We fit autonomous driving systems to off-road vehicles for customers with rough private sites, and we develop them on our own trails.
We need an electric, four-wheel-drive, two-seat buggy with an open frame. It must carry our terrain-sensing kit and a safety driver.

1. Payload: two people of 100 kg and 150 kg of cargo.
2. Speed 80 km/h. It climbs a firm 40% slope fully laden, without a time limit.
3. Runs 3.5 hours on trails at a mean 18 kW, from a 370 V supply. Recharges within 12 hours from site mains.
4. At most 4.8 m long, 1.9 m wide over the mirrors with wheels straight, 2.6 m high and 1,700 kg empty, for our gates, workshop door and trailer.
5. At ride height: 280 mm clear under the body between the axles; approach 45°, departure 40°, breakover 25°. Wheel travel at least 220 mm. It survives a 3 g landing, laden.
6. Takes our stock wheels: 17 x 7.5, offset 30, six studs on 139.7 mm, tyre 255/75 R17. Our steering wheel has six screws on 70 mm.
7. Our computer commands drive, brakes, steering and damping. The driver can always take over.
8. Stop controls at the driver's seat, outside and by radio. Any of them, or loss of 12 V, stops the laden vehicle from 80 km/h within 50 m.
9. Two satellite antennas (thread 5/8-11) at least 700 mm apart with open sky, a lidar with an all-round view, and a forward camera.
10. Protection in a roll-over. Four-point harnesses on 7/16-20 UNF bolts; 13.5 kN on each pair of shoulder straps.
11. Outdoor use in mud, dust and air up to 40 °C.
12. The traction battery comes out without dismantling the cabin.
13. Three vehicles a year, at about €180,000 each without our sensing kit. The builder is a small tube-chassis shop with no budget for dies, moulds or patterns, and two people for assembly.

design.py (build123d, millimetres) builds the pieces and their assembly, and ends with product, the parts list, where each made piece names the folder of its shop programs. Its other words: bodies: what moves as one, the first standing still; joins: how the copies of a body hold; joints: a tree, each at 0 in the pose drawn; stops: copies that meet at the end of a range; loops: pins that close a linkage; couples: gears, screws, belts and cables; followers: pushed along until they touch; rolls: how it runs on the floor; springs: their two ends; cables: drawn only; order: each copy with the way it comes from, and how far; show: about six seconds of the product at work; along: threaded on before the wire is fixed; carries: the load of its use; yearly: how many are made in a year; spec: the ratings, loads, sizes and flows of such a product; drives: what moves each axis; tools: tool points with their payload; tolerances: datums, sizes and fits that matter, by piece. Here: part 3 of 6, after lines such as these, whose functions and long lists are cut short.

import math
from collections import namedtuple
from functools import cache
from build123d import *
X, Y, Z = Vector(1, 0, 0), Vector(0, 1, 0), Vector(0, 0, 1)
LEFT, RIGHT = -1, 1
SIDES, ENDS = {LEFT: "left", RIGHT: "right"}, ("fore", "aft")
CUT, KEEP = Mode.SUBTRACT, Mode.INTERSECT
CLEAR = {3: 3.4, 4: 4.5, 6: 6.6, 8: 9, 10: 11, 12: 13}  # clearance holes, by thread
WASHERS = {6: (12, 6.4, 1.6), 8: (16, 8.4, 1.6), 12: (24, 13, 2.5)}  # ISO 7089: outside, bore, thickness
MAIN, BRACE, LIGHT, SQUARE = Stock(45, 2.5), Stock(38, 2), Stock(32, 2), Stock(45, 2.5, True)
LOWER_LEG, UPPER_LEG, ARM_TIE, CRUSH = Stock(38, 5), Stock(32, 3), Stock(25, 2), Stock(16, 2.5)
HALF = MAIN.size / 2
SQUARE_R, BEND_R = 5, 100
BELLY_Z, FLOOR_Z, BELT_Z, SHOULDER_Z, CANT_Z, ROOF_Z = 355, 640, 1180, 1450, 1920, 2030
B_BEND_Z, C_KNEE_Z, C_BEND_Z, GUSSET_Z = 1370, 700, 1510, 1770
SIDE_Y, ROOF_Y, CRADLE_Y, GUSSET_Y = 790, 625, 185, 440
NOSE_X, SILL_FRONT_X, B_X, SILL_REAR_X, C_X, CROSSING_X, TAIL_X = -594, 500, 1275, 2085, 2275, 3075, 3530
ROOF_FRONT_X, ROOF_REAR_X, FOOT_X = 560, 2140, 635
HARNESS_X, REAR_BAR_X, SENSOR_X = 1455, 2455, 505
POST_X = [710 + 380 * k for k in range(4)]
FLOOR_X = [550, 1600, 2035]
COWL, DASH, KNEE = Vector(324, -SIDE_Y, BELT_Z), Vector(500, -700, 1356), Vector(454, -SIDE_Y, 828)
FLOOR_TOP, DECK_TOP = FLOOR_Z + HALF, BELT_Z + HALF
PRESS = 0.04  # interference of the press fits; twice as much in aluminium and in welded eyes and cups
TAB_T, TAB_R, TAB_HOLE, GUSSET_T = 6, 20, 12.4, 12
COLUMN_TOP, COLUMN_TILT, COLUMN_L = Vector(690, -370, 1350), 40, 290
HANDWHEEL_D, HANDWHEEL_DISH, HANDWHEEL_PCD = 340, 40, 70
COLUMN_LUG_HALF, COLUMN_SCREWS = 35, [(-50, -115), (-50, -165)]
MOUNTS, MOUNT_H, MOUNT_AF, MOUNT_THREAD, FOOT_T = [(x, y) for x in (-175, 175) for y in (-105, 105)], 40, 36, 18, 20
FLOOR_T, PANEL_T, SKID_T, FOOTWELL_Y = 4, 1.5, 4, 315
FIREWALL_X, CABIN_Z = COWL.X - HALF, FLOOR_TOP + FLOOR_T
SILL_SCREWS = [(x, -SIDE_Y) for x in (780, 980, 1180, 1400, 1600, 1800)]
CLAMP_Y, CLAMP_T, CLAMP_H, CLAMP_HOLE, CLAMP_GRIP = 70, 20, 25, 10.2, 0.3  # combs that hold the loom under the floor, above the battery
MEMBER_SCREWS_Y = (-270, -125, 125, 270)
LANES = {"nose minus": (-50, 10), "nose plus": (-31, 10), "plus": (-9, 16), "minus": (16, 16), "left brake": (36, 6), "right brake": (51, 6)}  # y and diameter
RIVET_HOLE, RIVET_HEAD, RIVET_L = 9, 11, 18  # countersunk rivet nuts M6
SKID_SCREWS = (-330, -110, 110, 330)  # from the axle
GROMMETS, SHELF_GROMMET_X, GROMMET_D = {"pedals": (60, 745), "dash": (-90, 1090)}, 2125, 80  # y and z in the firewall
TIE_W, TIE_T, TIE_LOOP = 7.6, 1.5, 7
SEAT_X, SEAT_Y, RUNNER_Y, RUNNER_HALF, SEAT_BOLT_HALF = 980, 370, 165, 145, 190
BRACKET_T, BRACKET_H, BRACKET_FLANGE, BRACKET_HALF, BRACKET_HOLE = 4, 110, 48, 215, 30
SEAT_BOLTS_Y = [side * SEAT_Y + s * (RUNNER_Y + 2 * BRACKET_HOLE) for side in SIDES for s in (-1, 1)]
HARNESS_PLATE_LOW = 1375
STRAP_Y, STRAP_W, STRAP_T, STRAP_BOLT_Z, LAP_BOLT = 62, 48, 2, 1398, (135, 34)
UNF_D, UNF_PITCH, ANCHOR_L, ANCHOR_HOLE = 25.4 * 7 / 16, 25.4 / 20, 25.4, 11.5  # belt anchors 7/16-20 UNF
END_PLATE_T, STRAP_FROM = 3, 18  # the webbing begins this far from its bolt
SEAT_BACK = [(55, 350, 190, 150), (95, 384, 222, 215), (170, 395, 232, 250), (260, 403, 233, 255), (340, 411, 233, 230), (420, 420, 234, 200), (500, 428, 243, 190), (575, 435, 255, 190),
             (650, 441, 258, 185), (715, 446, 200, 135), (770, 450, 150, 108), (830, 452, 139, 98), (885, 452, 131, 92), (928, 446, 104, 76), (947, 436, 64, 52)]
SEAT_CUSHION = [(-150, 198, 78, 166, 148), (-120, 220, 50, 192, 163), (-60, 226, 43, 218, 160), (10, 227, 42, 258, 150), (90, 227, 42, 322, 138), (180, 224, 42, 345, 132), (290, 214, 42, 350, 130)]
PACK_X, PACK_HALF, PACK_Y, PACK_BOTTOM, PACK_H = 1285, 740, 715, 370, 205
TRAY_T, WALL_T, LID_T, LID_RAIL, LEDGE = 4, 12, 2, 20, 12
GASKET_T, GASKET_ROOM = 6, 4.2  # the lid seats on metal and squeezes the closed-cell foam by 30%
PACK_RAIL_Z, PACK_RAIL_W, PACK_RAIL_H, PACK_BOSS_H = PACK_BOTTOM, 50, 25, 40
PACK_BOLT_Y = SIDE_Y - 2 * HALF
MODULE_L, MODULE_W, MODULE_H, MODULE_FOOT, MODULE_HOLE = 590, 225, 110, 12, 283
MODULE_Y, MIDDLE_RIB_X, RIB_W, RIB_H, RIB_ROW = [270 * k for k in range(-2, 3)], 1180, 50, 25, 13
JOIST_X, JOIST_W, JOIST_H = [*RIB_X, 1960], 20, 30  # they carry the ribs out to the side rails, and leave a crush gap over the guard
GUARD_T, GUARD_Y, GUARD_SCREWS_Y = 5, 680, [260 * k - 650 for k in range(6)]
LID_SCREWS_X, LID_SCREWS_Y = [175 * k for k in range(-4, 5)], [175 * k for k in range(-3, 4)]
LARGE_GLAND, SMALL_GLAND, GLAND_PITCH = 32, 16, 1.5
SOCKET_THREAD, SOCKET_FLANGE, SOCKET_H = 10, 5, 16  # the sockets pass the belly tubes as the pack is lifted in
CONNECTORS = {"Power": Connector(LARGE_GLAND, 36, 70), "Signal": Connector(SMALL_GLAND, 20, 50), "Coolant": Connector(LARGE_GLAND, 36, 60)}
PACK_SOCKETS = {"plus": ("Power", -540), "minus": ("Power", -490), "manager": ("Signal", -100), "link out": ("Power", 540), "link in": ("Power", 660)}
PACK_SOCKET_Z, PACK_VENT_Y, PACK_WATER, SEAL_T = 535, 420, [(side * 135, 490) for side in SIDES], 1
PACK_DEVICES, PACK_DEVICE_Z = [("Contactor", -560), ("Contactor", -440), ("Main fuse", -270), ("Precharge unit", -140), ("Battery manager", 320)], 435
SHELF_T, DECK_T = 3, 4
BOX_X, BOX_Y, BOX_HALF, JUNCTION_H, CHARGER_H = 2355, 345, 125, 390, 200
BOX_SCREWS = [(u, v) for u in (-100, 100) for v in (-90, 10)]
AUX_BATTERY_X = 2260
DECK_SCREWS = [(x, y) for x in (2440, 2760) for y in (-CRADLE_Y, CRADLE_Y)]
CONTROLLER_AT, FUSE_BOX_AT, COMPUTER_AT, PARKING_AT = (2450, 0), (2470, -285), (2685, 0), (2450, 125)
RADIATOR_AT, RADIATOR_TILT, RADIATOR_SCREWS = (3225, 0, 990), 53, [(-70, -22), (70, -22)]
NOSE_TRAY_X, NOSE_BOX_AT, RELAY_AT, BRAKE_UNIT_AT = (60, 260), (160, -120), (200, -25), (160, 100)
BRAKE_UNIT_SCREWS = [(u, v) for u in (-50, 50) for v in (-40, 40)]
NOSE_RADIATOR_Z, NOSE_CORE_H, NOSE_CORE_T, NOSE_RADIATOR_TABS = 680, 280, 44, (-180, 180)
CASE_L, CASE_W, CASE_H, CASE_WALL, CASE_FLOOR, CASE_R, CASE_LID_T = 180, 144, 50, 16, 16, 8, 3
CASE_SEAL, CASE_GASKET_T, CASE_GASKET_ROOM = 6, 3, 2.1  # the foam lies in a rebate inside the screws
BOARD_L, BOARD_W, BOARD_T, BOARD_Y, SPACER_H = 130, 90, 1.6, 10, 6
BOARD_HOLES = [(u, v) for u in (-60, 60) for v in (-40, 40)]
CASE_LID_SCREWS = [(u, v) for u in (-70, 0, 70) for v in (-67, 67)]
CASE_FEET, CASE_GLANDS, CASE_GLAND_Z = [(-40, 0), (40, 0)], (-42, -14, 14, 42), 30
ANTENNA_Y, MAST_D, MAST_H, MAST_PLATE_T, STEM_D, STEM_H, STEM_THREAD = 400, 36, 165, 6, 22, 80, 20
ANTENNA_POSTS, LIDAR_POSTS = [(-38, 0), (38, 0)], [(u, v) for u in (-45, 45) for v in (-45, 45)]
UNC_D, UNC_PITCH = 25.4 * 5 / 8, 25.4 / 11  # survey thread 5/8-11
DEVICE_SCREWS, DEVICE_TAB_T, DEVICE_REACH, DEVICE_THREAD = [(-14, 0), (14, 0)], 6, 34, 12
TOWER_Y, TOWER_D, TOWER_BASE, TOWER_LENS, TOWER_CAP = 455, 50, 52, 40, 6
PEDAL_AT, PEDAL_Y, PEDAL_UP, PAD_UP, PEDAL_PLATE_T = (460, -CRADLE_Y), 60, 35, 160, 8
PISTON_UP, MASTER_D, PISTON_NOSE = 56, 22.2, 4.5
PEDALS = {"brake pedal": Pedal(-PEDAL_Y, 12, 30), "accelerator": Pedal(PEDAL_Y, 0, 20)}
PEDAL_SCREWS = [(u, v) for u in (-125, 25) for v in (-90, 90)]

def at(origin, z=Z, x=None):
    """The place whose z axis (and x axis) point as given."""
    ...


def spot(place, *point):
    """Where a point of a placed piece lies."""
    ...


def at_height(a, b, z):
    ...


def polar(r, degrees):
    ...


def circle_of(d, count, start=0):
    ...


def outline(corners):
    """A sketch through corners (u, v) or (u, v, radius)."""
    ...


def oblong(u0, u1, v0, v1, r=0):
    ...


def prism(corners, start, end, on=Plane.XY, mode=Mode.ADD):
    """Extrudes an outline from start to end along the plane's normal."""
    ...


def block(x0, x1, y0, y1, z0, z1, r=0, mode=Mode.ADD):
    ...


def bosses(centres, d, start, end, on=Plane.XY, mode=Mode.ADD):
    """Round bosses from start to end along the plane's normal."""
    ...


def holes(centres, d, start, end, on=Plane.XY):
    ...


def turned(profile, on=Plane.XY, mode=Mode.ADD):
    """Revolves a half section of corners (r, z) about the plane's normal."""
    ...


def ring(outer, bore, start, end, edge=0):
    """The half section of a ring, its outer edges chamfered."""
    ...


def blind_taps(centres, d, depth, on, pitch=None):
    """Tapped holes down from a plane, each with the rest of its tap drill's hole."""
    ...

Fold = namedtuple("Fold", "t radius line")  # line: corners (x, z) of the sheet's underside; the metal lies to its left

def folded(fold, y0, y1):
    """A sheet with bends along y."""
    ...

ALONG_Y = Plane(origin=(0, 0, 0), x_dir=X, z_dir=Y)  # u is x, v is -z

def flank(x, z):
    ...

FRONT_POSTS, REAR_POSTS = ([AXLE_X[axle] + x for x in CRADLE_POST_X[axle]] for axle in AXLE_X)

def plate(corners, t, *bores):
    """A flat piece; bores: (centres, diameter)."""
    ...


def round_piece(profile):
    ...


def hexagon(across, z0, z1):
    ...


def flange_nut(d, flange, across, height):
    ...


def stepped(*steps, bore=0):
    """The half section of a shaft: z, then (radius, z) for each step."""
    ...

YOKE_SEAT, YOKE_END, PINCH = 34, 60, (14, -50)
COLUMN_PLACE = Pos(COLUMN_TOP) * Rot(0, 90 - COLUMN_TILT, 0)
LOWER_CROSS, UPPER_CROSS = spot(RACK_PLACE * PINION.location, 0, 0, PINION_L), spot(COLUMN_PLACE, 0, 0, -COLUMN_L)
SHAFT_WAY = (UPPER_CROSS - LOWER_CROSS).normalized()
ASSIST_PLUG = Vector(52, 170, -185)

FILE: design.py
def make_column_housing():
    """Column tube, worm case and assist motor."""
    with BuildPart() as part:
        turned([(0, -215), (55, -215, 8), (55, -160, 8), (26, -145), (24, -40), (0, -40)])
        block(-64, 0, -COLUMN_LUG_HALF, COLUMN_LUG_HALF, -180, -100)
        turned(stepped(-30, (22, 55), (38, ASSIST_PLUG.Y - 10), (12, ASSIST_PLUG.Y)), Plane((ASSIST_PLUG.X, 0, ASSIST_PLUG.Z), z_dir=Y))
        for side in SIDES:
            block(-70, -34, side * COLUMN_LUG_HALF, side * 60, -215, -90, mode=CUT)
        holes([(0, 0)], 22.1, -215, -40)
        holes(COLUMN_SCREWS, 8, -COLUMN_LUG_HALF, COLUMN_LUG_HALF, Plane.XZ)
    return part.part


def make_column_shaft():
    with BuildPart() as part:
        turned(stepped(YOKE_END - COLUMN_L, (14, -215.05), (11, -39.95), (24, -14), (42, 0)))
        hexagon(14, YOKE_SEAT + 1 - COLUMN_L, YOKE_END - COLUMN_L)
        holes(circle_of(HANDWHEEL_PCD, 6), 6, -14, 0)  # six screws on PCD 70
    return part.part


def make_steering_wheel():
    grip = HANDWHEEL_D / 2 - 15
    with BuildPart() as part:
        with Locations((0, 0, HANDWHEEL_DISH)):
            Torus(grip, 15)
        holes([(0, 0)], 2 * grip - 24, 0, 2 * HANDWHEEL_DISH)
    return part.part


def make_steering_spokes():
    reach = HANDWHEEL_D / 2 - 27
    with BuildPart() as part:
        bosses([(0, 0)], 104, 0, 2 * HANDWHEEL_DISH)
        for angle in (0, 100, 260):
            prism([(0, -30), (reach + 5, -17), (reach + 5, 17), (0, 30)], 0, 2 * HANDWHEEL_DISH, Plane.XY.rotated((0, 0, angle)))
            holes([polar(r, angle) for r in (75, 108)], 18, 0, 2 * HANDWHEEL_DISH)
        turned([(20, 0), (48, 0), (reach, HANDWHEEL_DISH - 2), (reach, HANDWHEEL_DISH + 2), (47, 4), (20, 4)], mode=KEEP)
        holes(circle_of(HANDWHEEL_PCD, 6), CLEAR[6], 0, 4)
    return part.part


# ---------------------------------------------------------------- panels and brackets


def both_sides(half):
    """An outline that is symmetric about its first axis."""
    return half + [(c[0], -c[1], *c[2:]) for c in half[::-1]]


def make_firewall():
    """u is height, v runs to the left."""
    wide = FOOTWELL_Y + PANEL_T
    shaft = LOWER_CROSS + SHAFT_WAY * ((FIREWALL_X - LOWER_CROSS.X) / SHAFT_WAY.X)
    with BuildPart() as part:
        prism(oblong(FLOOR_TOP, BELT_Z - HALF, -wide, wide), 0, PANEL_T)
        holes([(z, -y) for y, z in GROMMETS.values()], GROMMET_D, 0, PANEL_T)
        prism(oblong(-80, 90, -55, 55, 50), 0, PANEL_T, Plane((shaft.Z, -shaft.Y), (SHAFT_WAY.Z, -SHAFT_WAY.Y), Z), CUT)
    return part.part


WELL_TOP, WELL_FOOT = COWL + (KNEE - COWL).normalized() * (HALF + 4), at_height(KNEE, flank(FOOT_X, FLOOR_Z), FLOOR_TOP + 2)
WHEEL_WELL = Fold(PANEL_T, 2, [(p.X, p.Z) for p in (WELL_FOOT, KNEE, WELL_TOP)])


def make_wheel_well():
    with BuildPart() as part:
        folded(WHEEL_WELL, 0, SIDE_Y - HALF - FOOTWELL_Y - PANEL_T)
    return part.part


def make_footwell_side():
    return plate([(FIREWALL_X, FLOOR_TOP), (WELL_FOOT.X, FLOOR_TOP), *WHEEL_WELL.line, (FIREWALL_X, WELL_TOP.Z)], PANEL_T)


BULKHEAD_FOOT = at_height(flank(SILL_REAR_X, C_KNEE_Z), flank(C_X, BELT_Z), FLOOR_TOP + SHELF_T) + Y * SIDE_Y
BULKHEAD_RISE = Vector(C_X, 0, BELT_Z) - BULKHEAD_FOOT


def make_rear_bulkhead():
    """Leans back between the lower C pillars; u runs up."""
    wide, top = SIDE_Y - HALF, BULKHEAD_RISE.length - HALF
    return plate(both_sides([(0, wide - 30), (70, wide), (top, wide)]), PANEL_T)


def make_scuttle_panel():
    return plate(oblong(HALF, math.hypot(DASH.X - COWL.X, DASH.Z - COWL.Z) - HALF, DASH.Y + 35, -DASH.Y - 35, 3), PANEL_T)


def floor_screws(side):
    return [(x, -side * y) for x, y in SILL_SCREWS + [(x, y) for x in FLOOR_X for y in MEMBER_SCREWS_Y if y < 0]]


def make_floor_panel():
    """The left half; turned over, it is the right one."""
    inside, over, back = HALF + 5 - SIDE_Y, -SIDE_Y - 14, FLOOR_X[-1] + HALF
    corners = [(FIREWALL_X + 4, -0.5), (FIREWALL_X + 4, 4 - FOOTWELL_Y, 3), (FOOT_X - 12, 4 - FOOTWELL_Y, 3), (FOOT_X - 12, inside, 3), (FOOT_X + 30, inside, 3), (FOOT_X + 30, over, 3),
               (B_X - 35, over, 3), (B_X - 35, inside + 4, 8), (B_X + 35, inside + 4, 8), (B_X + 35, over, 3), (1900, over, 3), (1900, inside, 3), (back, inside, 3), (back, -0.5)]
    seat_bolts = [(SEAT_X + s * SEAT_BOLT_HALF, y) for s in (-1, 1) for y in SEAT_BOLTS_Y if y < 0]
    return plate(corners, FLOOR_T, (floor_screws(LEFT) + shifted(PEDAL_SCREWS, PEDAL_AT), CLEAR[6] + 1), (seat_bolts, CLEAR[8] + 1))


def shifted(centres, by):
    return [(u + by[0], v + by[1]) for u, v in centres]


SKID_HOLES = [(x, side * CRADLE_Y) for x in SKID_SCREWS for side in SIDES]


def make_skid_plate():
    return plate(oblong(SKID_SCREWS[0] - 50, SKID_SCREWS[-1] + 50, -CRADLE_Y - HALF, CRADLE_Y + HALF, 20), SKID_T, (SKID_HOLES, CLEAR[6] + 1), (MOUNTS, 36))


def box_screws(side):
    return [(BOX_X + u, side * (BOX_Y + v)) for u, v in BOX_SCREWS]


def make_rear_shelf():
    front, back, post = FLOOR_X[-1] + HALF + 3, BOX_X + BOX_HALF, REAR_POSTS[0] - HALF - 6
    half = [(front, 740, 5), (2110, 740, 10), (2235, BOX_Y + BOX_HALF + 4, 10), (back, BOX_Y + BOX_HALF + 4, 10), (back, CRADLE_Y + 30, 5), (post, CRADLE_Y + 30, 5)]
    return plate(both_sides(half), SHELF_T, (box_screws(LEFT) + box_screws(RIGHT) + shifted(CASE_FEET, (AUX_BATTERY_X, 0)), CLEAR[6]), ([(SHELF_GROMMET_X, 0)], GROMMET_D))


def make_shelf_rib():
    """Stands out from a cradle post under a wing of the shelf; u runs outboard, v up."""
    reach = BOX_Y + BOX_HALF - CRADLE_Y + HALF
    return plate([(4, 0), (4, -60, 4), (2 * HALF + 20, -60, 20), (reach, -15, 4), (reach, 0)], TAB_T)


DECK_DEVICE_SCREWS = [centre for by in (CONTROLLER_AT, FUSE_BOX_AT, COMPUTER_AT, PARKING_AT) for centre in shifted(CASE_FEET, by)]


def make_deck_tray():
    return plate(oblong(2358, 2820, -330, CRADLE_Y + 40, 15), DECK_T, (DECK_SCREWS, CLEAR[6] + 1), (DECK_DEVICE_SCREWS, CLEAR[6]))


NOSE_DEVICE_SCREWS = shifted(CASE_FEET, NOSE_BOX_AT) + shifted(DEVICE_SCREWS, RELAY_AT) + shifted(BRAKE_UNIT_SCREWS, BRAKE_UNIT_AT)


def make_nose_tray():
    return plate(oblong(*NOSE_TRAY_X, -CRADLE_Y, CRADLE_Y, 5), SHELF_T, (NOSE_DEVICE_SCREWS, CLEAR[6]))


def make_tube_cap():
    return plate(oblong(1 - HALF, HALF - 1, 1 - HALF, HALF - 1, SQUARE_R - 1), SHELF_T)


def make_pedal_plate():
    """Welded to the floor rail's side, it carries the brake pedal's moment."""
    return plate([(-140, HALF), (60, HALF), (45, 108, 10), (-140, 108, 10)], PEDAL_PLATE_T, ([(u, v) for u, v in PEDAL_SCREWS if v > 0], CLEAR[6] + 1.4))


def make_loom_clamp():
    """u runs to the right, v down; each slot nips its cable."""
    with BuildPart() as part:
        prism([(-CLAMP_Y - 12, 0), (CLAMP_Y + 12, 0), (CLAMP_Y + 12, CLAMP_H, 5), (-CLAMP_Y - 12, CLAMP_H, 5)], 0, CLAMP_T)
        for y, d in LANES.values():
            block(y - d / 2, y + d / 2, 0, d / 2 - CLAMP_GRIP, 0, CLAMP_T, mode=CUT)
            holes([(y, d / 2 - CLAMP_GRIP)], d, 0, CLAMP_T)
        holes([(side * CLAMP_Y, -CLAMP_T / 2) for side in SIDES], CLAMP_HOLE, 0, CLAMP_H, ALONG_Y)
    return part.part


def make_crush_sleeve():
    return round_piece(ring(CRUSH.size, CRUSH.size - 2 * CRUSH.wall, -HALF, HALF))


def make_column_tab():
    tube_at = spot(COLUMN_PLACE.inverse(), DASH)
    corners = [(-36, -180, 8), (-36, -100, 8), (-62, -100, 8), (tube_at.X + 10, tube_at.Z + 24), (tube_at.X + 10, tube_at.Z - 24), (-62, -180, 8)]
    return plate(corners, TAB_T, (COLUMN_SCREWS, CLEAR[8]), ([(tube_at.X, tube_at.Z)], MAIN.size))


def make_device_tab():
    return plate(oblong(-25, 25, -DEVICE_REACH - 10, 12, 4), DEVICE_TAB_T, (DEVICE_SCREWS, CLEAR[6]))


RADIATOR_PLACE = Pos(RADIATOR_AT) * Rot(0, RADIATOR_TILT, 0)


def make_radiator_bracket():
    upper, lower = [(p.X, p.Z) for p in (spot(RADIATOR_PLACE, u, 0, w) for u, w in RADIATOR_SCREWS)]
    root = REAR_POSTS[1] - 10
    corners = [(root, 880, 4), (lower[0] + 40, lower[1] - 16, 8), (upper[0], upper[1] + 24, 12), (upper[0] - 50, 950, 20), (root, 950, 4)]
    return plate(corners, DEVICE_TAB_T, ([upper, lower], CLEAR[6]))


def make_harness_plate():
    """u is height."""
    return plate(oblong(HARNESS_PLATE_LOW, SHOULDER_Z + 8, -190, 190, 5), TAB_T, ([(STRAP_BOLT_Z, s * STRAP_Y) for s in (-1, 1)], ANCHOR_HOLE))


SEAT_BRACKET = Fold(BRACKET_T, 8, [(-BRACKET_FLANGE, BRACKET_H - BRACKET_T), (0, BRACKET_H - BRACKET_T), (0, 0), (BRACKET_FLANGE, 0)])


def make_seat_bracket():
    """A Z section whose web is cut away to a truss."""
    low, high = 30, BRACKET_H - 30
    with BuildPart() as part:
        folded(SEAT_BRACKET, -BRACKET_HALF, BRACKET_HALF)
        for u, base, tip in ((-172, high, low), (-76, high, low), (0, low, high), (76, high, low), (172, high, low)):
            wide = 34 if abs(u) > 100 else 56
            prism([(u - wide, base, 4), (u + wide, base, 4), (u, tip, 4)], 0, BRACKET_T, Plane.YZ, CUT)
        holes([(s * LAP_BOLT[0], LAP_BOLT[1]) for s in (-1, 1)], ANCHOR_HOLE, 0, BRACKET_T, Plane.YZ)
        holes([(-BRACKET_HOLE, s * RUNNER_HALF) for s in (-1, 1)] + [(BRACKET_HOLE, s * SEAT_BOLT_HALF) for s in (-1, 1)], CLEAR[8] + 1, 0, BRACKET_H)
    return part.part


def make_antenna_base():
    return plate(oblong(-62, 62, -28, 28, 6), DEVICE_TAB_T, (ANTENNA_POSTS, CLEAR[6]))


def make_lidar_base():
    return plate(oblong(-68, 68, -68, 68, 20), DEVICE_TAB_T, (LIDAR_POSTS, CLEAR[6]))


def make_antenna_plate():
    return plate(oblong(-58, 58, -20, 20, 18), MAST_PLATE_T, (ANTENNA_POSTS + [(0, 0)], CLEAR[6]))


def make_lidar_plate():
    return plate(oblong(-65, 65, -65, 65, 20), MAST_PLATE_T, (LIDAR_POSTS + DEVICE_SCREWS, CLEAR[6]))


def make_sensor_post():
    with BuildPart() as part:
        turned(ring(MAST_D, 0, 0, MAST_H))
        for end in (Plane.XY.offset(MAST_H), Plane.YX):
            blind_taps([(0, 0)], 6, DEVICE_THREAD + 2, end)
    return part.part


STEM_PROFILE = [(STEM_D / 2 - 0.5, 0), (STEM_D / 2, 0.5), (STEM_D / 2, STEM_H), (6.2, STEM_H), (6.2, STEM_H + 5), (UNC_D / 2, STEM_H + 5), (UNC_D / 2, STEM_H + STEM_THREAD - 1.5), (UNC_D / 2 - 1.5, STEM_H + STEM_THREAD)]


def make_antenna_stem():
    with BuildPart() as part:
        turned([(0, 0), *STEM_PROFILE, (0, STEM_H + STEM_THREAD)])
        blind_taps([(0, 0)], 6, DEVICE_THREAD, Plane.YX)
    return part.part


# ---------------------------------------------------------------- battery case

PACK_IN = PACK_Y - TRAY_T
BATTERY_TRAY = Fold(TRAY_T, 6, [(-PACK_Y, PACK_H), (-PACK_Y, 0), (PACK_Y, 0), (PACK_Y, PACK_H)])
# Sawn bars along x: length, width, height, holes in the top, their thread or drill, thread depth (0: drilled through)
Bar = namedtuple("Bar", "length width height centres d depth")
LID_RAIL_BAR = Bar(2 * (PACK_HALF - WALL_T), LID_RAIL, LID_RAIL, [(x, 0) for x in LID_SCREWS_X], 6, 14)
PACK_RAIL_BAR = Bar(POST_X[-1] - POST_X[0] + 260, PACK_RAIL_W, PACK_RAIL_H, [(x - sum(POST_X) / 4, PACK_BOLT_Y - PACK_Y - PACK_RAIL_W / 2) for x in POST_X], 14, 0)
END_RIB_BAR = Bar(2 * PACK_IN - 14, RIB_W / 2, RIB_H, [(y, 0) for y in MODULE_Y], 8, 16)
MIDDLE_RIB_BAR = END_RIB_BAR._replace(width=RIB_W, centres=[(y, s * RIB_ROW) for y in MODULE_Y for s in (-1, 1)])
JOIST_BAR = Bar(2 * (PACK_Y + PACK_RAIL_W - 8), JOIST_W, JOIST_H, [(y, 0) for y in GUARD_SCREWS_Y], 6, 14)
PACK_BOSS_BAR = Bar(2 * HALF, 30, PACK_BOSS_H, [(0, 0)], 12, 26)
EARTH_BAR = Bar(24, 20, 20, [(0, 0)], 6, DEVICE_THREAD)
SEAL_X, SEAL_Y = PACK_HALF - WALL_T, PACK_IN - LID_RAIL  # the gasket lies on a ledge inside the lid's screws
SIDE_LEDGE_BAR, END_LEDGE_BAR = (Bar(length, LEDGE, LEDGE, [], 0, 0) for length in (2 * SEAL_X, 2 * (SEAL_Y - LEDGE)))


def drilled_bar(bar):
    with BuildPart() as part:
        block(-bar.length / 2, bar.length / 2, -bar.width / 2, bar.width / 2, 0, bar.height)
        if bar.depth:
            blind_taps(bar.centres, bar.d, bar.depth, Plane.XY.offset(bar.height))
        elif bar.centres:
            holes(bar.centres, bar.d, 0, bar.height)
    return part.part


def make_lid_rail():
    return drilled_bar(LID_RAIL_BAR)


def make_battery_side_rail():
    return drilled_bar(PACK_RAIL_BAR)


def make_end_rib():
    return drilled_bar(END_RIB_BAR)


def make_middle_rib():
    return drilled_bar(MIDDLE_RIB_BAR)


def make_battery_joist():
    return drilled_bar(JOIST_BAR)


GUARD_SCREWS = [(x, y) for x in JOIST_X for y in GUARD_SCREWS_Y]


def make_belly_guard():
    return plate(oblong(PACK_X - PACK_HALF, PACK_X + PACK_HALF, -GUARD_Y, GUARD_Y, 20), GUARD_T, (GUARD_SCREWS, CLEAR[6] + 1))


def make_battery_boss():
    return drilled_bar(PACK_BOSS_BAR)


def make_side_ledge():
    return drilled_bar(SIDE_LEDGE_BAR)


def make_end_ledge():
    return drilled_bar(END_LEDGE_BAR)


def make_earth_boss():
    return drilled_bar(EARTH_BAR)


def make_battery_earth_boss():
    return drilled_bar(EARTH_BAR)


def make_battery_tray():
    with BuildPart() as part:
        folded(BATTERY_TRAY, -PACK_HALF, PACK_HALF)
    return part.part


PACK_DEVICE_SCREWS = [(y + u, PACK_DEVICE_Z) for _, y in PACK_DEVICES for u, _ in DEVICE_SCREWS]
PACK_PORTS = [(y, CONNECTORS[kind].d) for kind, y in PACK_SOCKETS.values()] + [(PACK_VENT_Y, LARGE_GLAND)]


def battery_wall(*bores):
    """u runs to the right, v is height."""
    low, high = PACK_BOTTOM + TRAY_T, PACK_BOTTOM + PACK_H
    with BuildPart() as part:
        prism([(-PACK_IN, low, BATTERY_TRAY.radius), (PACK_IN, low, BATTERY_TRAY.radius), (PACK_IN, high), (-PACK_IN, high)], 0, WALL_T)
        blind_taps([(y, -WALL_T / 2) for y in LID_SCREWS_Y], 6, LID_RAIL_BAR.depth, ALONG_Y.offset(high))
        for centres, d in bores:
            holes(centres, d, 0, WALL_T)
    return part.part


def make_battery_front_wall():
    return battery_wall((PACK_WATER, LARGE_GLAND))  # coolant couplings M32 x 1.5


def make_battery_rear_wall():
    return battery_wall(*[([(y, PACK_SOCKET_Z)], d) for y, d in PACK_PORTS], (PACK_DEVICE_SCREWS, CLEAR[6]))  # sockets and vent M32 x 1.5 and M16 x 1.5


LID_SCREWS = [(x, s * (PACK_IN - LID_RAIL / 2)) for x in LID_SCREWS_X for s in (-1, 1)] + [(s * (PACK_HALF - WALL_T / 2), y) for y in LID_SCREWS_Y for s in (-1, 1)]
LID_OUTLINE = oblong(-PACK_HALF - 6, PACK_HALF + 6, -PACK_Y, PACK_Y, 4)


def make_battery_lid():
    return plate(LID_OUTLINE, LID_T, (LID_SCREWS, CLEAR[6] + 1))


def gasket(outer, inner, t):
    with BuildPart() as part:
        prism(outer, 0, t)
        prism(inner, 0, t, mode=CUT)
    return part.part


def make_battery_gasket():
    return gasket(oblong(-SEAL_X, SEAL_X, -SEAL_Y, SEAL_Y, 2), oblong(LEDGE - SEAL_X, SEAL_X - LEDGE, LEDGE - SEAL_Y, SEAL_Y - LEDGE), GASKET_T)


# ---------------------------------------------------------------- chassis controller

BOARD_SCREWS = shifted(BOARD_HOLES, (0, BOARD_Y))
CASE_OUTLINE = oblong(-CASE_L / 2, CASE_L / 2, -CASE_W / 2, CASE_W / 2, CASE_R)
CASE_ROOM = oblong(CASE_WALL - CASE_L / 2, CASE_L / 2 - CASE_WALL, CASE_WALL - CASE_W / 2, CASE_W / 2 - CASE_WALL, CASE_R)
BOARD_PLUG_Y = 9 - BOARD_W / 2
BOARD_PEGS = [(x + u, BOARD_PLUG_Y - 4.3) for x, pegs in zip(CASE_GLANDS, ([0], [-6.85, 6.85], [-6.85, 6.85], [-5.35, 5.35])) for u in pegs]  # Micro-Fit 3.0 sockets
CASE_REBATE = [(u + math.copysign(CASE_SEAL, u), v + math.copysign(CASE_SEAL, v), r + CASE_SEAL) for u, v, r in CASE_ROOM]
CASE_THREADS = {3: 6, 4: 10, 6: 10}  # depths

def make_controller_case():
    with BuildPart() as part:
        prism(CASE_OUTLINE, 0, CASE_H)
        prism(CASE_ROOM, CASE_FLOOR, CASE_H, mode=CUT)
        prism(CASE_REBATE, CASE_H - CASE_GASKET_ROOM, CASE_H, mode=CUT)
        blind_taps(CASE_LID_SCREWS, 4, CASE_THREADS[4], Plane.XY.offset(CASE_H))
        blind_taps(BOARD_SCREWS, 3, CASE_THREADS[3], Plane.XY.offset(CASE_FLOOR))
        blind_taps(CASE_FEET, 6, CASE_THREADS[6], Plane((0, 0, 0), X, -Z))
        holes([(x, CASE_GLAND_Z) for x in CASE_GLANDS], SMALL_GLAND, CASE_W / 2 - CASE_WALL, CASE_W / 2, Plane.XZ)  # glands M16 x 1.5
    return part.part


def make_controller_gasket():
    return gasket(CASE_REBATE, CASE_ROOM, CASE_GASKET_T)


def make_controller_lid():
    return plate(oblong(-CASE_L / 2 - 2, CASE_L / 2 + 2, -CASE_W / 2, CASE_W / 2, CASE_R), CASE_LID_T, (CASE_LID_SCREWS, CLEAR[4]))


def make_controller_board():
    return plate(oblong(-BOARD_L / 2, BOARD_L / 2, -BOARD_W / 2, BOARD_W / 2), BOARD_T, (BOARD_HOLES, 3.2), (BOARD_PEGS, 3))


# ---------------------------------------------------------------- bought cabin parts


def make_seat():
    """A fixed-back bucket seat on two runners, with slots for the harness."""
    backs, cushions = [], []
    for z, rear, w, deep in SEAT_BACK:
        pad, r = min(70, 0.8 * deep), min(w, deep)
        backs.append(Plane.XY.offset(z) * outline(both_sides([(rear, 0.62 * w, r / 4), (rear - 0.42 * deep, w, r / 4), (rear - deep, w, w / 14), (rear - deep, 0.82 * w, w / 14), (rear - pad, 0.52 * w, r / 6)])))
    for x, w, low, high, face in SEAT_CUSHION:
        half = [(low, 0.85 * w, 24), (low + 45, w, 40), (high, w, 16), (high, w - 42, 16), (face, w - 78, 24)]
        cushions.append(Plane.YZ.offset(x) * outline([(y, z, r) for z, y, r in both_sides(half)]))
    with BuildPart() as part:
        loft(backs)
        loft(cushions)
        for s in (-1, 1):
            block(-175, 280, s * RUNNER_Y - 15, s * RUNNER_Y + 15, 0, 56, 4)
            prism(oblong(s * STRAP_Y - 28, s * STRAP_Y + 28, 716, 790, 12), 250, 500, Plane.YZ, CUT)
            holes([(x, s * RUNNER_Y) for x in (-RUNNER_HALF, RUNNER_HALF)], 8, 0, 20)
        prism(oblong(LAP_BOLT[0] - 36, LAP_BOLT[0] + 36, 185, 215, 8), -300, 300, Plane.XZ, CUT)
    return part.part


STRAP_SLOT, STRAP_HIP, STRAP_TIP = Vector(1348, 0, 1532), Vector(1290, 0, 922), Vector(1195, 0, 922)
STRAP_FALL = at(STRAP_SLOT, (STRAP_SLOT - STRAP_HIP).cross(Y), STRAP_HIP - STRAP_SLOT) * Pos(0, 0, STRAP_T)  # x runs down the strap's front
ADJUSTER_DOWN, STRAP_SPARE, LAP_OUT = 330, 200, 44


def make_shoulder_strap():
    """It lies slack down the seat's back; the adjuster's tail lets it out over a chest."""
    back = HARNESS_X + HALF + TAB_T + END_PLATE_T
    run = [*[(p.X, p.Z) for p in (STRAP_TIP, STRAP_HIP, STRAP_SLOT)], (1440, 1520), (back, 1472), (back, STRAP_BOLT_Z + STRAP_FROM)]
    with BuildPart() as part:
        folded(Fold(STRAP_T, 15, run), -STRAP_W / 2, STRAP_W / 2)
        prism(oblong(ADJUSTER_DOWN + 20, ADJUSTER_DOWN + 20 + STRAP_SPARE, -STRAP_W / 2, STRAP_W / 2), -1, STRAP_T, Plane(STRAP_FALL))
    return part.part


def make_harness_end_plate():
    return plate([(-14, -15, 13), (14, -15, 13), (27, STRAP_FROM, 6), (27, STRAP_FROM + 14, 4), (-27, STRAP_FROM + 14, 4), (-27, STRAP_FROM, 6)], END_PLATE_T, ([(0, 0)], ANCHOR_HOLE))


def make_harness_adjuster():
    """Three bars; x runs along the webbing."""
    with BuildPart() as part:
        block(-19, 19, -STRAP_W / 2 - 5, STRAP_W / 2 + 5, 0, END_PLATE_T, 4)
        with GridLocations(15, 1, 2, 1):
            Box(8, STRAP_W, 4 * END_PLATE_T, mode=CUT)
    return part.part


def make_harness_tongue():
    return plate(both_sides([(14, 27, 4), (-8, 27, 6), (-20, 11, 4), (-48, 11, 8)]), END_PLATE_T, ([(-36, 0)], 10))


def make_anchor_bolt():
    with BuildPart() as part:
        turned(stepped(-ANCHOR_L, (UNF_D / 2, 0), (11.5, 2)))
        hexagon(16, 2, 9)
    return part.part


def make_anchor_lock_nut():
    return flange_nut(UNF_D, 23, 16, 11)


def lap_strap(buckle):
    end, web = Vector(-160, 0, BRACKET_H + 160), BRACKET_T + END_PLATE_T
    run = [(end.X, end.Z), (end.X + 22, end.Z), (-70, BRACKET_H + 200), (LAP_OUT, BRACKET_H + 200), (LAP_OUT, 140), (web, 76), (web, LAP_BOLT[1] + STRAP_FROM)]
    with BuildPart() as part:
        folded(Fold(STRAP_T, 8, run), -STRAP_W / 2, STRAP_W / 2)
        if buckle:
            turned([(0, -6), (34, -6, 2), (34, 12, 4), (12, 12), (12, 18, 2), (0, 18)], Plane(end - X * 24))
    return part.part


def make_lap_strap():
    return lap_strap(False)


def make_buckle_strap():
    return lap_strap(True)


def make_pedal_box():
    """Base, pivot cheeks with stop pins, and the tandem master cylinder with its reservoir."""
    with BuildPart() as part:
        block(-140, 40, -105, 105, -PEDAL_UP, 14 - PEDAL_UP, 10)
        for y, lean, swing in PEDALS.values():
            stops = [tuple(Vector(u, 28).rotate(Axis.Z, angle))[:2] for u, angle in ((12, -lean), (-12, swing - lean))]
            middle = Plane.XZ.offset(-y)
            prism(oblong(-32, 26, -PEDAL_UP, 38, 8), -14, 14, middle)
            prism(oblong(-32, 26, 14 - PEDAL_UP, 38), -6.1, 6.1, middle, CUT)
            bosses([(0, 0), *stops], 8, -8, 8, middle)
        bosses([(-PEDAL_Y, PISTON_UP)], 34, -140, -40, Plane.YZ)
        block(-120, -55, -PEDAL_Y - 12, 12 - PEDAL_Y, -PEDAL_UP, PISTON_UP + 55, 8)
        holes([(-PEDAL_Y, PISTON_UP)], MASTER_D + 0.1, -130, -40, Plane.YZ)
        holes(PEDAL_SCREWS, 6, -PEDAL_UP, DEVICE_THREAD - PEDAL_UP)
    return part.part


def make_pedal():
    with BuildPart() as part:
        prism(oblong(-8, 8, 0, PAD_UP + 10), -6, 6, Plane.XZ)
        bosses([(0, 0)], 26, -6, 6, Plane.XZ)
        prism(oblong(-32, 32, PAD_UP - 35, PAD_UP + 35, 10), 8, 14, Plane.YZ)
        holes([(0, 0)], 8.1, -6, 6, Plane.XZ)
    return part.part


def make_master_piston():
    return round_piece([(0, 0), (5, 0, PISTON_NOSE), (5, 44), (MASTER_D / 2, 44), (MASTER_D / 2, 98), (0, 98)])


def piston_x(lean):
    """Where the leaning pedal's arm meets the piston's round nose."""
    sine, cosine = math.sin(math.radians(lean)), math.cos(math.radians(lean))
    return PISTON_NOSE + (PISTON_UP * sine - (5 - PISTON_NOSE) * abs(sine) - 8 - PISTON_NOSE) / cosine


def make_rivet_nut():
    return round_piece([(3, -RIVET_L), (RIVET_HOLE / 2, -RIVET_L), (RIVET_HOLE / 2, (RIVET_HOLE - RIVET_HEAD) / 2), (RIVET_HEAD / 2, 0), (3.6, 0), (3.6, -7), (3, -7)])


def grommet(t):
    r = GROMMET_D / 2
    return round_piece([(r - 4, -4, 2), (r + 4, -4, 2), (r + 4, 0), (r, 0), (r, t), (r + 4, t), (r + 4, t + 4, 2), (r - 4, t + 4, 2)])


def make_grommet():
    return grommet(PANEL_T)


def make_shelf_grommet():
    return grommet(SHELF_T)


def tie_band(loop_of):
    """A strap round an outline, with its head on +y."""
    prism(loop_of(TIE_T), -TIE_W / 2, TIE_W / 2)
    prism(loop_of(0), -TIE_W, TIE_W, mode=CUT)
    block(-5, 5, HALF + TIE_T / 3, HALF + 7, -TIE_W / 2 - TIE_T, TIE_W / 2 + TIE_T, 1)


def make_rail_tie():
    """Round a tube and the leads that lie along its -y side."""
    def drop(grow):
        r = HALF + grow
        knee = -r * math.tan(math.pi / 8)
        return [(-r, r, r), (r, r, r), (r, knee, r), (0, knee - r, TIE_LOOP / 2 + grow), (-r, knee, r)]

    with BuildPart() as part:
        tie_band(drop)
    return part.part


def make_post_tie():
    """Round a square post, with a second loop for the leads that cross it."""
    eye = [(-HALF - TIE_T - TIE_LOOP - 0.5, 0)]
    with BuildPart() as part:
        tie_band(lambda grow: oblong(-HALF - grow, HALF + grow, -HALF - grow, HALF + grow, SQUARE_R + grow))
        bosses(eye, 2 * (TIE_LOOP + TIE_T), -TIE_W / 2, TIE_W / 2, Plane.YZ)
        holes(eye, 2 * TIE_LOOP, -TIE_W, TIE_W, Plane.YZ)
    return part.part


def tube_plug(stock):
    r, bore = stock.size / 2, stock.size / 2 - stock.wall + PRESS / 2
    return round_piece([(0, 0), (bore - 3, 0), (bore - 3, -6), (bore, -6), (bore, 0), (r + 1, 0), (r + 1, 6, 4), (0, 6)])


def make_tube_plug():
    return tube_plug(MAIN)


def make_small_tube_plug():
    return tube_plug(LIGHT)


# ---------------------------------------------------------------- bought devices, each with its tapped foot on z = 0


def foot(centres=DEVICE_SCREWS):
    holes(centres, 6, 0, DEVICE_THREAD)


def housing(x0, x1, y0, y1, height, r=6):
    """A box with round corners and a chamfered top."""
    block(x0, x1, y0, y1, 0, height, r)
    chamfer(faces().sort_by(Axis.Z)[-1].edges(), r / 2)


def lid_marks(x0, x1, y0, y1, height, seam):
    """The seam of a housing's lid, and the sunk heads of its four screws."""
    prism(oblong(x0, x1, y0, y1), seam, seam + 1, mode=CUT)
    block(x0 + 1, x1 - 1, y0 + 1, y1 - 1, seam, seam + 1, 5)
    corners = [(x, y) for x in (x0 + 9, x1 - 9) for y in (y0 + 9, y1 - 9)]
    holes(corners, 8, height - 3, height)
    bosses(corners, 6.5, height - 3, height - 0.5)
    holes(corners, 2.5, height - 2, height)


def make_display():
    with BuildPart() as part:
        housing(-100, 100, -12, 108, 30, 10)
        block(-86, 86, 2, 96, 28, 30, 3, CUT)
        foot()
    return part.part


def make_stop_station():
    size = (-34, 34, -10, 66, 53)
    with BuildPart() as part:
        housing(*size)
        lid_marks(*size, 32)
        foot()
    return part.part


def make_emergency_stop_button():
    return round_piece([(0, 53), (14.5, 53), (14.5, 64), (10, 64), (10, 73), (20, 73), (20, 88, 7), (0, 92)])


def make_isolator():
    with BuildPart() as part:
        housing(-30, 30, -10, 100, 36)
        foot()
    return part.part


def make_isolator_knob():
    with BuildPart() as part:
        turned([(0, 36), (12, 36), (12, 46), (36, 46), (36, 62, 4), (10, 62), (10, 58), (0, 58)])
        holes(circle_of(80, 6), 20, 46, 62)
    return part.part


def make_side_mirror():
    with BuildPart() as part:
        block(-24, 24, -12, 90, 0, 22, 8)
        block(-30, 175, 80, 175, 0, 30, 22)
        block(-24, 169, 86, 169, 26, 30, 17, CUT)
        foot()
    return part.part


def make_side_mirror_glass():
    return plate(oblong(-23, 168, 87, 168, 16), 2)


def make_inside_mirror():
    with BuildPart() as part:
        block(-24, 24, -12, 50, 0, 24, 8)
        prism(oblong(-25, 225, -85, -10, 20), 42, 64, ALONG_Y)
        prism(oblong(-20, 220, -80, -15, 16), 60, 64, ALONG_Y, CUT)
        foot()
    return part.part


def make_inside_mirror_glass():
    return plate(oblong(-19, 219, -79, -16, 15), 2)


def make_stereo_camera():
    with BuildPart() as part:
        housing(-130, 130, -22, 36, 60, 10)
        bosses([(-100, 7), (100, 7)], 36, 60, 76)
        holes([(-100, 7), (100, 7)], 28, 70, 76)
        foot()
    return part.part


def whip(x, y, z, length):
    turned([(0, 0), (6, 0), (6, 30), (4, 36), (3, length, 2), (0, length)], Plane((x, y, z), z_dir=Y))


def make_radio():
    size = (-55, 55, -12, 85, 50)
    with BuildPart() as part:
        housing(*size)
        lid_marks(*size, 40)
        whip(0, 85, 24, 125)
        foot()
    return part.part


def make_remote_stop_receiver():
    with BuildPart() as part:
        housing(-65, 65, -12, 45, 34)
        for x in (-45, 45):
            whip(x, 45, 16, 180)
        foot()
    return part.part


def make_signal_tower_base():
    with BuildPart() as part:
        turned(ring(TOWER_D, 0, 0, TOWER_BASE, 3))
        foot()
    return part.part


def make_green_lens():
    return round_piece(ring(TOWER_D, 0, 0, TOWER_LENS, 1.5))


def make_amber_lens():
    return make_green_lens()


def make_red_lens():
    return make_green_lens()


def make_signal_tower_cap():
    return round_piece([(0, 0), (TOWER_D / 2, 0), (TOWER_D / 2, TOWER_CAP, 4), (0, TOWER_CAP)])


def make_lidar():
    with BuildPart() as part:
        turned([(0, 0), (52, 0), (52, 18, 4), (43, 20), (43, 42), (0, 42)])
        foot()
    return part.part


def make_lidar_window():
    return round_piece(ring(82, 0, 42, 76))


def make_lidar_cap():
    with BuildPart() as part:
        turned(ring(87, 0, 76, 102, 2))
        with PolarLocations(34, 18):
            with Locations((0, 0, 100)):
                Box(26, 4, 20, mode=CUT)
    return part.part


def make_satellite_antenna():
    return round_piece([(0, STEM_THREAD + 2), (UNC_D / 2, STEM_THREAD + 2), (UNC_D / 2, 0), (24, 0), (56, 14), (78, 30), (0, 30)])


def make_antenna_radome():
    return round_piece([(0, 30), (80, 30), (80, 38, 4), (45, 54, 60), (0, 56)])


def make_coolant_tank():
    with BuildPart() as part:
        block(-48, 48, -8, 92, 0, 90, 16)
        fillet(part.faces().sort_by(Axis.Z)[-1].edges(), 12)
        bosses([(0, 50)], 40, 8, 26, Plane.XZ)  # filler cap
        bosses([(0, -50)], 17, 92, 110, ALONG_Y)
        foot()
    return part.part


def make_coolant_pump():
    with BuildPart() as part:
        block(-25, 25, -12, 12, 0, 20, 4)
        turned([(0, -70), (9, -70), (9, -50), (42, -50, 8), (42, 50, 8), (0, 50)], Plane((0, 0, 55), z_dir=X))
        bosses([(-28, 55)], 18, 0, 62, Plane.XZ)
        foot()
    return part.part


RADIATOR_HALF = CRADLE_Y + HALF


def make_radiator():
    with BuildPart() as part:
        prism(oblong(-115, 115, -45, 0, 8), -RADIATOR_HALF, RADIATOR_HALF, Plane.XZ)
        with GridLocations(15, 1, 14, 1):
            Box(7, 2 * RADIATOR_HALF - 80, 100, mode=CUT)
        bosses([(-60, -RADIATOR_HALF + 62), (-60, RADIATOR_HALF - 62)], 19, -65, -40)  # couplings for 12 mm hose
        for s in (-1, 1):
            holes(RADIATOR_SCREWS, 6, s * RADIATOR_HALF, s * (RADIATOR_HALF - DEVICE_THREAD), Plane.XZ)
    return part.part


def make_fan_guard():
    wide = RADIATOR_HALF - 8
    with BuildPart() as part:
        block(-106, 106, -wide, wide, 0, 72, 10)
        block(-103, 103, 3 - wide, wide - 3, 0, 69, 7, CUT)
        with GridLocations(24, 94, 8, 4):
            Box(11, 86, 200, mode=CUT)
        with Locations(*[(24 * k - 84, 0, z) for k in range(8) for z in (16, 36, 56)]):
            Box(17, 3 * wide, 11, mode=CUT)
    return part.part


def make_radiator_fan():
    with BuildPart() as part:
        bosses([(0, 0)], 70, 10, 69)
        with PolarLocations(60, 7):
            with Locations(Pos(0, 0, 32) * Rot(30, 0, 0)):
                Box(60, 30, 2)
    return part.part


NOSE_RADIATOR_HALF = CRADLE_Y - HALF - DEVICE_TAB_T
NOSE_FANS = [(s * NOSE_CORE_H / 2, 0) for s in (-1, 1)]
NOSE_PORTS = {"drive in": (240, 135), "drive out": (85, -135), "battery in": (-30, 135), "battery out": (-200, -135)}
NOSE_FILLERS = {"drive tank": (250, -135), "battery tank": (-30, -135)}
NOSE_RADIATOR_SCREWS = [(x + u, -NOSE_CORE_T / 2) for x in NOSE_RADIATOR_TABS for u, _ in DEVICE_SCREWS]
SPIGOT_H = 20


def make_nose_radiator():
    """Two cores, each with its own tanks, and a guarded fan behind it; x is height."""
    with BuildPart() as part:
        prism(oblong(-NOSE_CORE_H, NOSE_CORE_H, -NOSE_CORE_T, 0, 8), -NOSE_RADIATOR_HALF, NOSE_RADIATOR_HALF, Plane.XZ)
        with Locations(*NOSE_FANS):
            with GridLocations(15, 1, 17, 1):
                Box(7, 2 * NOSE_RADIATOR_HALF - 70, 2 * NOSE_CORE_T, mode=CUT)
        bosses(NOSE_FANS, 206, 0, 72)
        holes(NOSE_FANS, 200, 0, 69)
        with Locations(*[(x, y, 72) for x, y in NOSE_FANS]):
            with PolarLocations(70, 20):
                Box(54, 11, 10, mode=CUT)
        bosses(NOSE_PORTS.values(), 19, 0, SPIGOT_H)  # couplings for 12 mm hose
        bosses(NOSE_FILLERS.values(), 13, -NOSE_CORE_T - SPIGOT_H, -NOSE_CORE_T)
        for s in (-1, 1):
            holes(NOSE_RADIATOR_SCREWS, 6, s * NOSE_RADIATOR_HALF, s * (NOSE_RADIATOR_HALF - DEVICE_THREAD), Plane.XZ)
    return part.part


def make_nose_fan():
    return make_radiator_fan()


def finned(half_x, half_y, height, count):
    housing(-half_x, half_x, -half_y, half_y, height, 10)
    with Locations((0, 0, height)):
        with GridLocations(1, (2 * half_y - 30) / count, 1, count):
            Box(3 * half_x, half_y / count, 44, mode=CUT)


PLUG_H = 14
JUNCTION_REAR, JUNCTION_FRONT = [(20, 330), (60, 250), (-20, 100), (20, 100), (-80, 330)], [(v, 120) for v in (-50, -90, -10)]
CHARGER_PLUGS, CHARGER_TAILS, CHARGER_CONTROL = [(v, 120) for v in (-10, -50, -90)], [(v, 150) for v in (0, -50)], (60, 150)
COMPUTER_PLUGS = [(25 * k - 88, 30) for k in range(8)]
FUSE_PLUGS, FUSE_STUDS = [(22 * k, v) for k in range(-3, 4) for v in (-24, 0, 24)], (-50, -20)
AUX_POSTS, AUX_POST_TOP = [(50, -65), (50, 65)], 186


def make_junction_box():
    """Its glands face rearward, toward -x, and forward, toward +x."""
    with BuildPart() as part:
        housing(-BOX_HALF, BOX_HALF, -BOX_HALF, BOX_HALF, JUNCTION_H, 12)
        block(-BOX_HALF - 3, BOX_HALF + 3, -BOX_HALF - 3, BOX_HALF + 3, JUNCTION_H - 34, JUNCTION_H - 24, 15)
        bosses(JUNCTION_REAR, 28, -BOX_HALF - PLUG_H, 0, Plane.YZ)
        bosses(JUNCTION_FRONT, 28, 0, BOX_HALF + PLUG_H, Plane.YZ)
        foot(BOX_SCREWS)
    return part.part


def make_charger():
    with BuildPart() as part:
        finned(BOX_HALF, BOX_HALF, CHARGER_H, 14)
        bosses(CHARGER_PLUGS, 24, -BOX_HALF - PLUG_H, 0, Plane.YZ)
        bosses([(60, 100)], 70, -BOX_HALF - PLUG_H, 0, Plane.YZ)  # capped mains inlet
        bosses([*CHARGER_TAILS, CHARGER_CONTROL], 19, 0, BOX_HALF + PLUG_H, Plane.YZ)
        foot(BOX_SCREWS)
    return part.part


def make_computer():
    with BuildPart() as part:
        finned(120, 130, 85, 16)
        bosses(COMPUTER_PLUGS, 16, 0, 130 + PLUG_H, Plane.XZ)  # keyed M12 plugs
        foot(CASE_FEET)
    return part.part


def make_fuse_box():
    with BuildPart() as part:
        housing(-85, 85, -40, 40, 60, 8)
        bosses(FUSE_PLUGS, 16, 60, 60 + PLUG_H)
        bosses([(u, 26) for u in FUSE_STUDS], 16, 0, 40 + PLUG_H, Plane.XZ)
        bosses([(u + CONTROLLER_AT[0] - FUSE_BOX_AT[0], CASE_GLAND_Z) for u in CASE_GLANDS], 16, -40 - PLUG_H, 0, Plane.XZ)
        foot(CASE_FEET)
    return part.part


BRAKE_UNIT_HALF, BRAKE_UNIT_H, BRAKE_PORT_Z, BRAKE_PLUGS = 70, 100, 45, [(-48, -30), (-18, -30), (12, -30)]  # plus, minus, signals
BRAKE_PORTS = {name: 18 * k - 45 for k, name in enumerate(("front left", "rear left", "rear right", "first inlet", "second inlet", "front right"))}
RELAY_H, RELAY_PLUGS, PARKING_H, PARKING_PLUGS = 45, [(-25, 0), (0, 0), (25, 0)], 35, [(-40, 0), (0, 0), (40, 0)]


def make_brake_unit():
    """Valve block with the pump's motor and the accumulator ahead of it, and six ports M10 x 1 behind."""
    with BuildPart() as part:
        housing(-BRAKE_UNIT_HALF, BRAKE_UNIT_HALF, -85, 85, BRAKE_UNIT_H)
        for y, d, length in ((-44, 70, 90), (40, 80, 120)):
            turned([(0, 0), (d / 2, 0), (d / 2, length, d / 4), (0, length)], Plane((-BRAKE_UNIT_HALF, y, BRAKE_UNIT_H / 2), z_dir=-X))
        bosses([(y, BRAKE_PORT_Z) for y in BRAKE_PORTS.values()], 12, 0, BRAKE_UNIT_HALF + PLUG_H, Plane.YZ)
        bosses(BRAKE_PLUGS, 20, BRAKE_UNIT_H, BRAKE_UNIT_H + PLUG_H)
        bosses([(20, 40)], 44, BRAKE_UNIT_H, BRAKE_UNIT_H + PLUG_H)  # filler cap
        foot(BRAKE_UNIT_SCREWS)
    return part.part


def make_steering_relay():
    with BuildPart() as part:
        housing(-40, 40, -22, 22, RELAY_H)
        bosses(RELAY_PLUGS, 16, RELAY_H, RELAY_H + PLUG_H)
        foot()
    return part.part


def make_parking_brake_module():
    with BuildPart() as part:
        housing(-65, 65, -35, 35, PARKING_H)
        bosses(PARKING_PLUGS, 16, PARKING_H, PARKING_H + PLUG_H)
        foot(CASE_FEET)
    return part.part


def make_parking_switch():
    with BuildPart() as part:
        housing(-24, 24, -10, 50, 30)
        prism([(8, 30), (36, 30), (36, 40, 2), (8, 33, 2)], -10, 10, Plane.YZ)
        foot()
    return part.part


def make_auxiliary_battery():
    with BuildPart() as part:
        housing(-83, 83, -98, 98, 170)
        bosses(AUX_POSTS, 18, 170, AUX_POST_TOP)
        holes(AUX_POSTS, 6, AUX_POST_TOP - DEVICE_THREAD, AUX_POST_TOP)
        foot(CASE_FEET)
    return part.part


MODULE_POLES = [(230, -70), (230, 70)]


def make_battery_module():
    with BuildPart() as part:
        housing(-MODULE_L / 2, MODULE_L / 2, -MODULE_W / 2, MODULE_W / 2, MODULE_H)
        bosses(MODULE_POLES, 22, MODULE_H, MODULE_H + 24)
        holes([(s * MODULE_HOLE, 0) for s in (-1, 1)], 30, MODULE_FOOT, MODULE_H)
        holes([(s * MODULE_HOLE, 0) for s in (-1, 1)], CLEAR[8] + 1, 0, MODULE_H)
    return part.part


def make_cold_plate():
    return plate(oblong(-250, 250, -660, 660, 10), RIB_H)


def make_contactor():
    with BuildPart() as part:
        block(-40, 40, -28, 28, 0, 14, 8)
        turned(ring(58, 0, 0, 72, 3))
        bosses([(-14, 0), (14, 0)], 12, 72, 92)
        foot()
    return part.part


def make_main_fuse():
    with BuildPart() as part:
        block(-60, 60, -22, 22, 0, 20, 4)
        turned(stepped(-58, (8, -36), (20, 36), (8, 58)), Plane((0, 0, 36), z_dir=X))
        foot()
    return part.part


def make_precharge_unit():
    with BuildPart() as part:
        housing(-45, 45, -25, 25, 36)
        foot()
    return part.part


def make_battery_manager():
    with BuildPart() as part:
        housing(-110, 110, -55, 55, 45)
        foot()
    return part.part


def gland(d, thread_length, across, height, bore):
    with BuildPart() as part:
        hexagon(across, 0, 5)
        hexagon(across, 9, height - 6)
        turned([(0, -thread_length), (d / 2, -thread_length), (d / 2, height, 3), (0, height)])
        holes([(0, 0)], bore, -thread_length, height)
    return part.part


def socket(kind):
    """It screws into the battery's wall; the plug's locking ring screws onto its outer end."""
    d, across, _ = CONNECTORS[kind]
    with BuildPart() as part:
        hexagon(across, 0, SOCKET_FLANGE)
        turned(ring(d, 0, -SOCKET_THREAD, SOCKET_H, 1))
    return part.part


def plug(kind):
    d, across, length = CONNECTORS[kind]
    with BuildPart() as part:
        turned(ring(across + 4, 0, SOCKET_FLANGE, SOCKET_H + 10, 1))
        turned([(0, SOCKET_H), (d / 2, SOCKET_H), (d / 2, length - 15), (d / 3, length), (0, length)])
        holes([(0, 0)], d, SOCKET_FLANGE, SOCKET_H + 3)
    return part.part


def make_power_socket():
    return socket("Power")


def make_power_plug():
    return plug("Power")


def make_signal_socket():
    return socket("Signal")


def make_signal_plug():
    return plug("Signal")


def make_coolant_socket():
    return socket("Coolant")


def make_coolant_plug():
    return plug("Coolant")


def make_small_gland():
    return gland(SMALL_GLAND, 6, 18, 21, 8)


def make_battery_vent():
    with BuildPart() as part:
        hexagon(36, 0, 6)
        turned([(0, -8), (LARGE_GLAND / 2, -8), (LARGE_GLAND / 2, 14, 3), (0, 14)])
    return part.part


def make_bonded_seal():
    return round_piece(ring(11, 6.7, 0, SEAL_T))


LUG_T, LUG_END = 2, Vector(24, 0, 4.5)


def make_ring_terminal():
    with BuildPart() as part:
        block(-6, 14, -6, 6, 0, LUG_T, 5)
        bosses([(0, LUG_END.Z)], 8.8, 12, LUG_END.X, Plane.YZ)
        holes([(0, 0)], 6.5, 0, LUG_T)
    return part.part


POST_FUSE_OUT, POST_FUSE_H = 40, 36


def make_post_fuse():
    with BuildPart() as part:
        block(-POST_FUSE_OUT, 10, -10, 10, 0, LUG_T, 4)
        block(-POST_FUSE_OUT - 16, 16 - POST_FUSE_OUT, -16, 16, 0, POST_FUSE_H, 6)
        holes([(0, 0)], CLEAR[6], 0, LUG_T)
    return part.part


def make_clamp_sleeve():
    return round_piece(ring(10, 6.4, 0, CLAMP_H))


def make_washer(d):
    outside, bore, t = WASHERS[d]
    return round_piece(ring(outside, bore, 0, t))


def make_board_spacer():
    return round_piece(ring(6, 3.2, 0, SPACER_H))
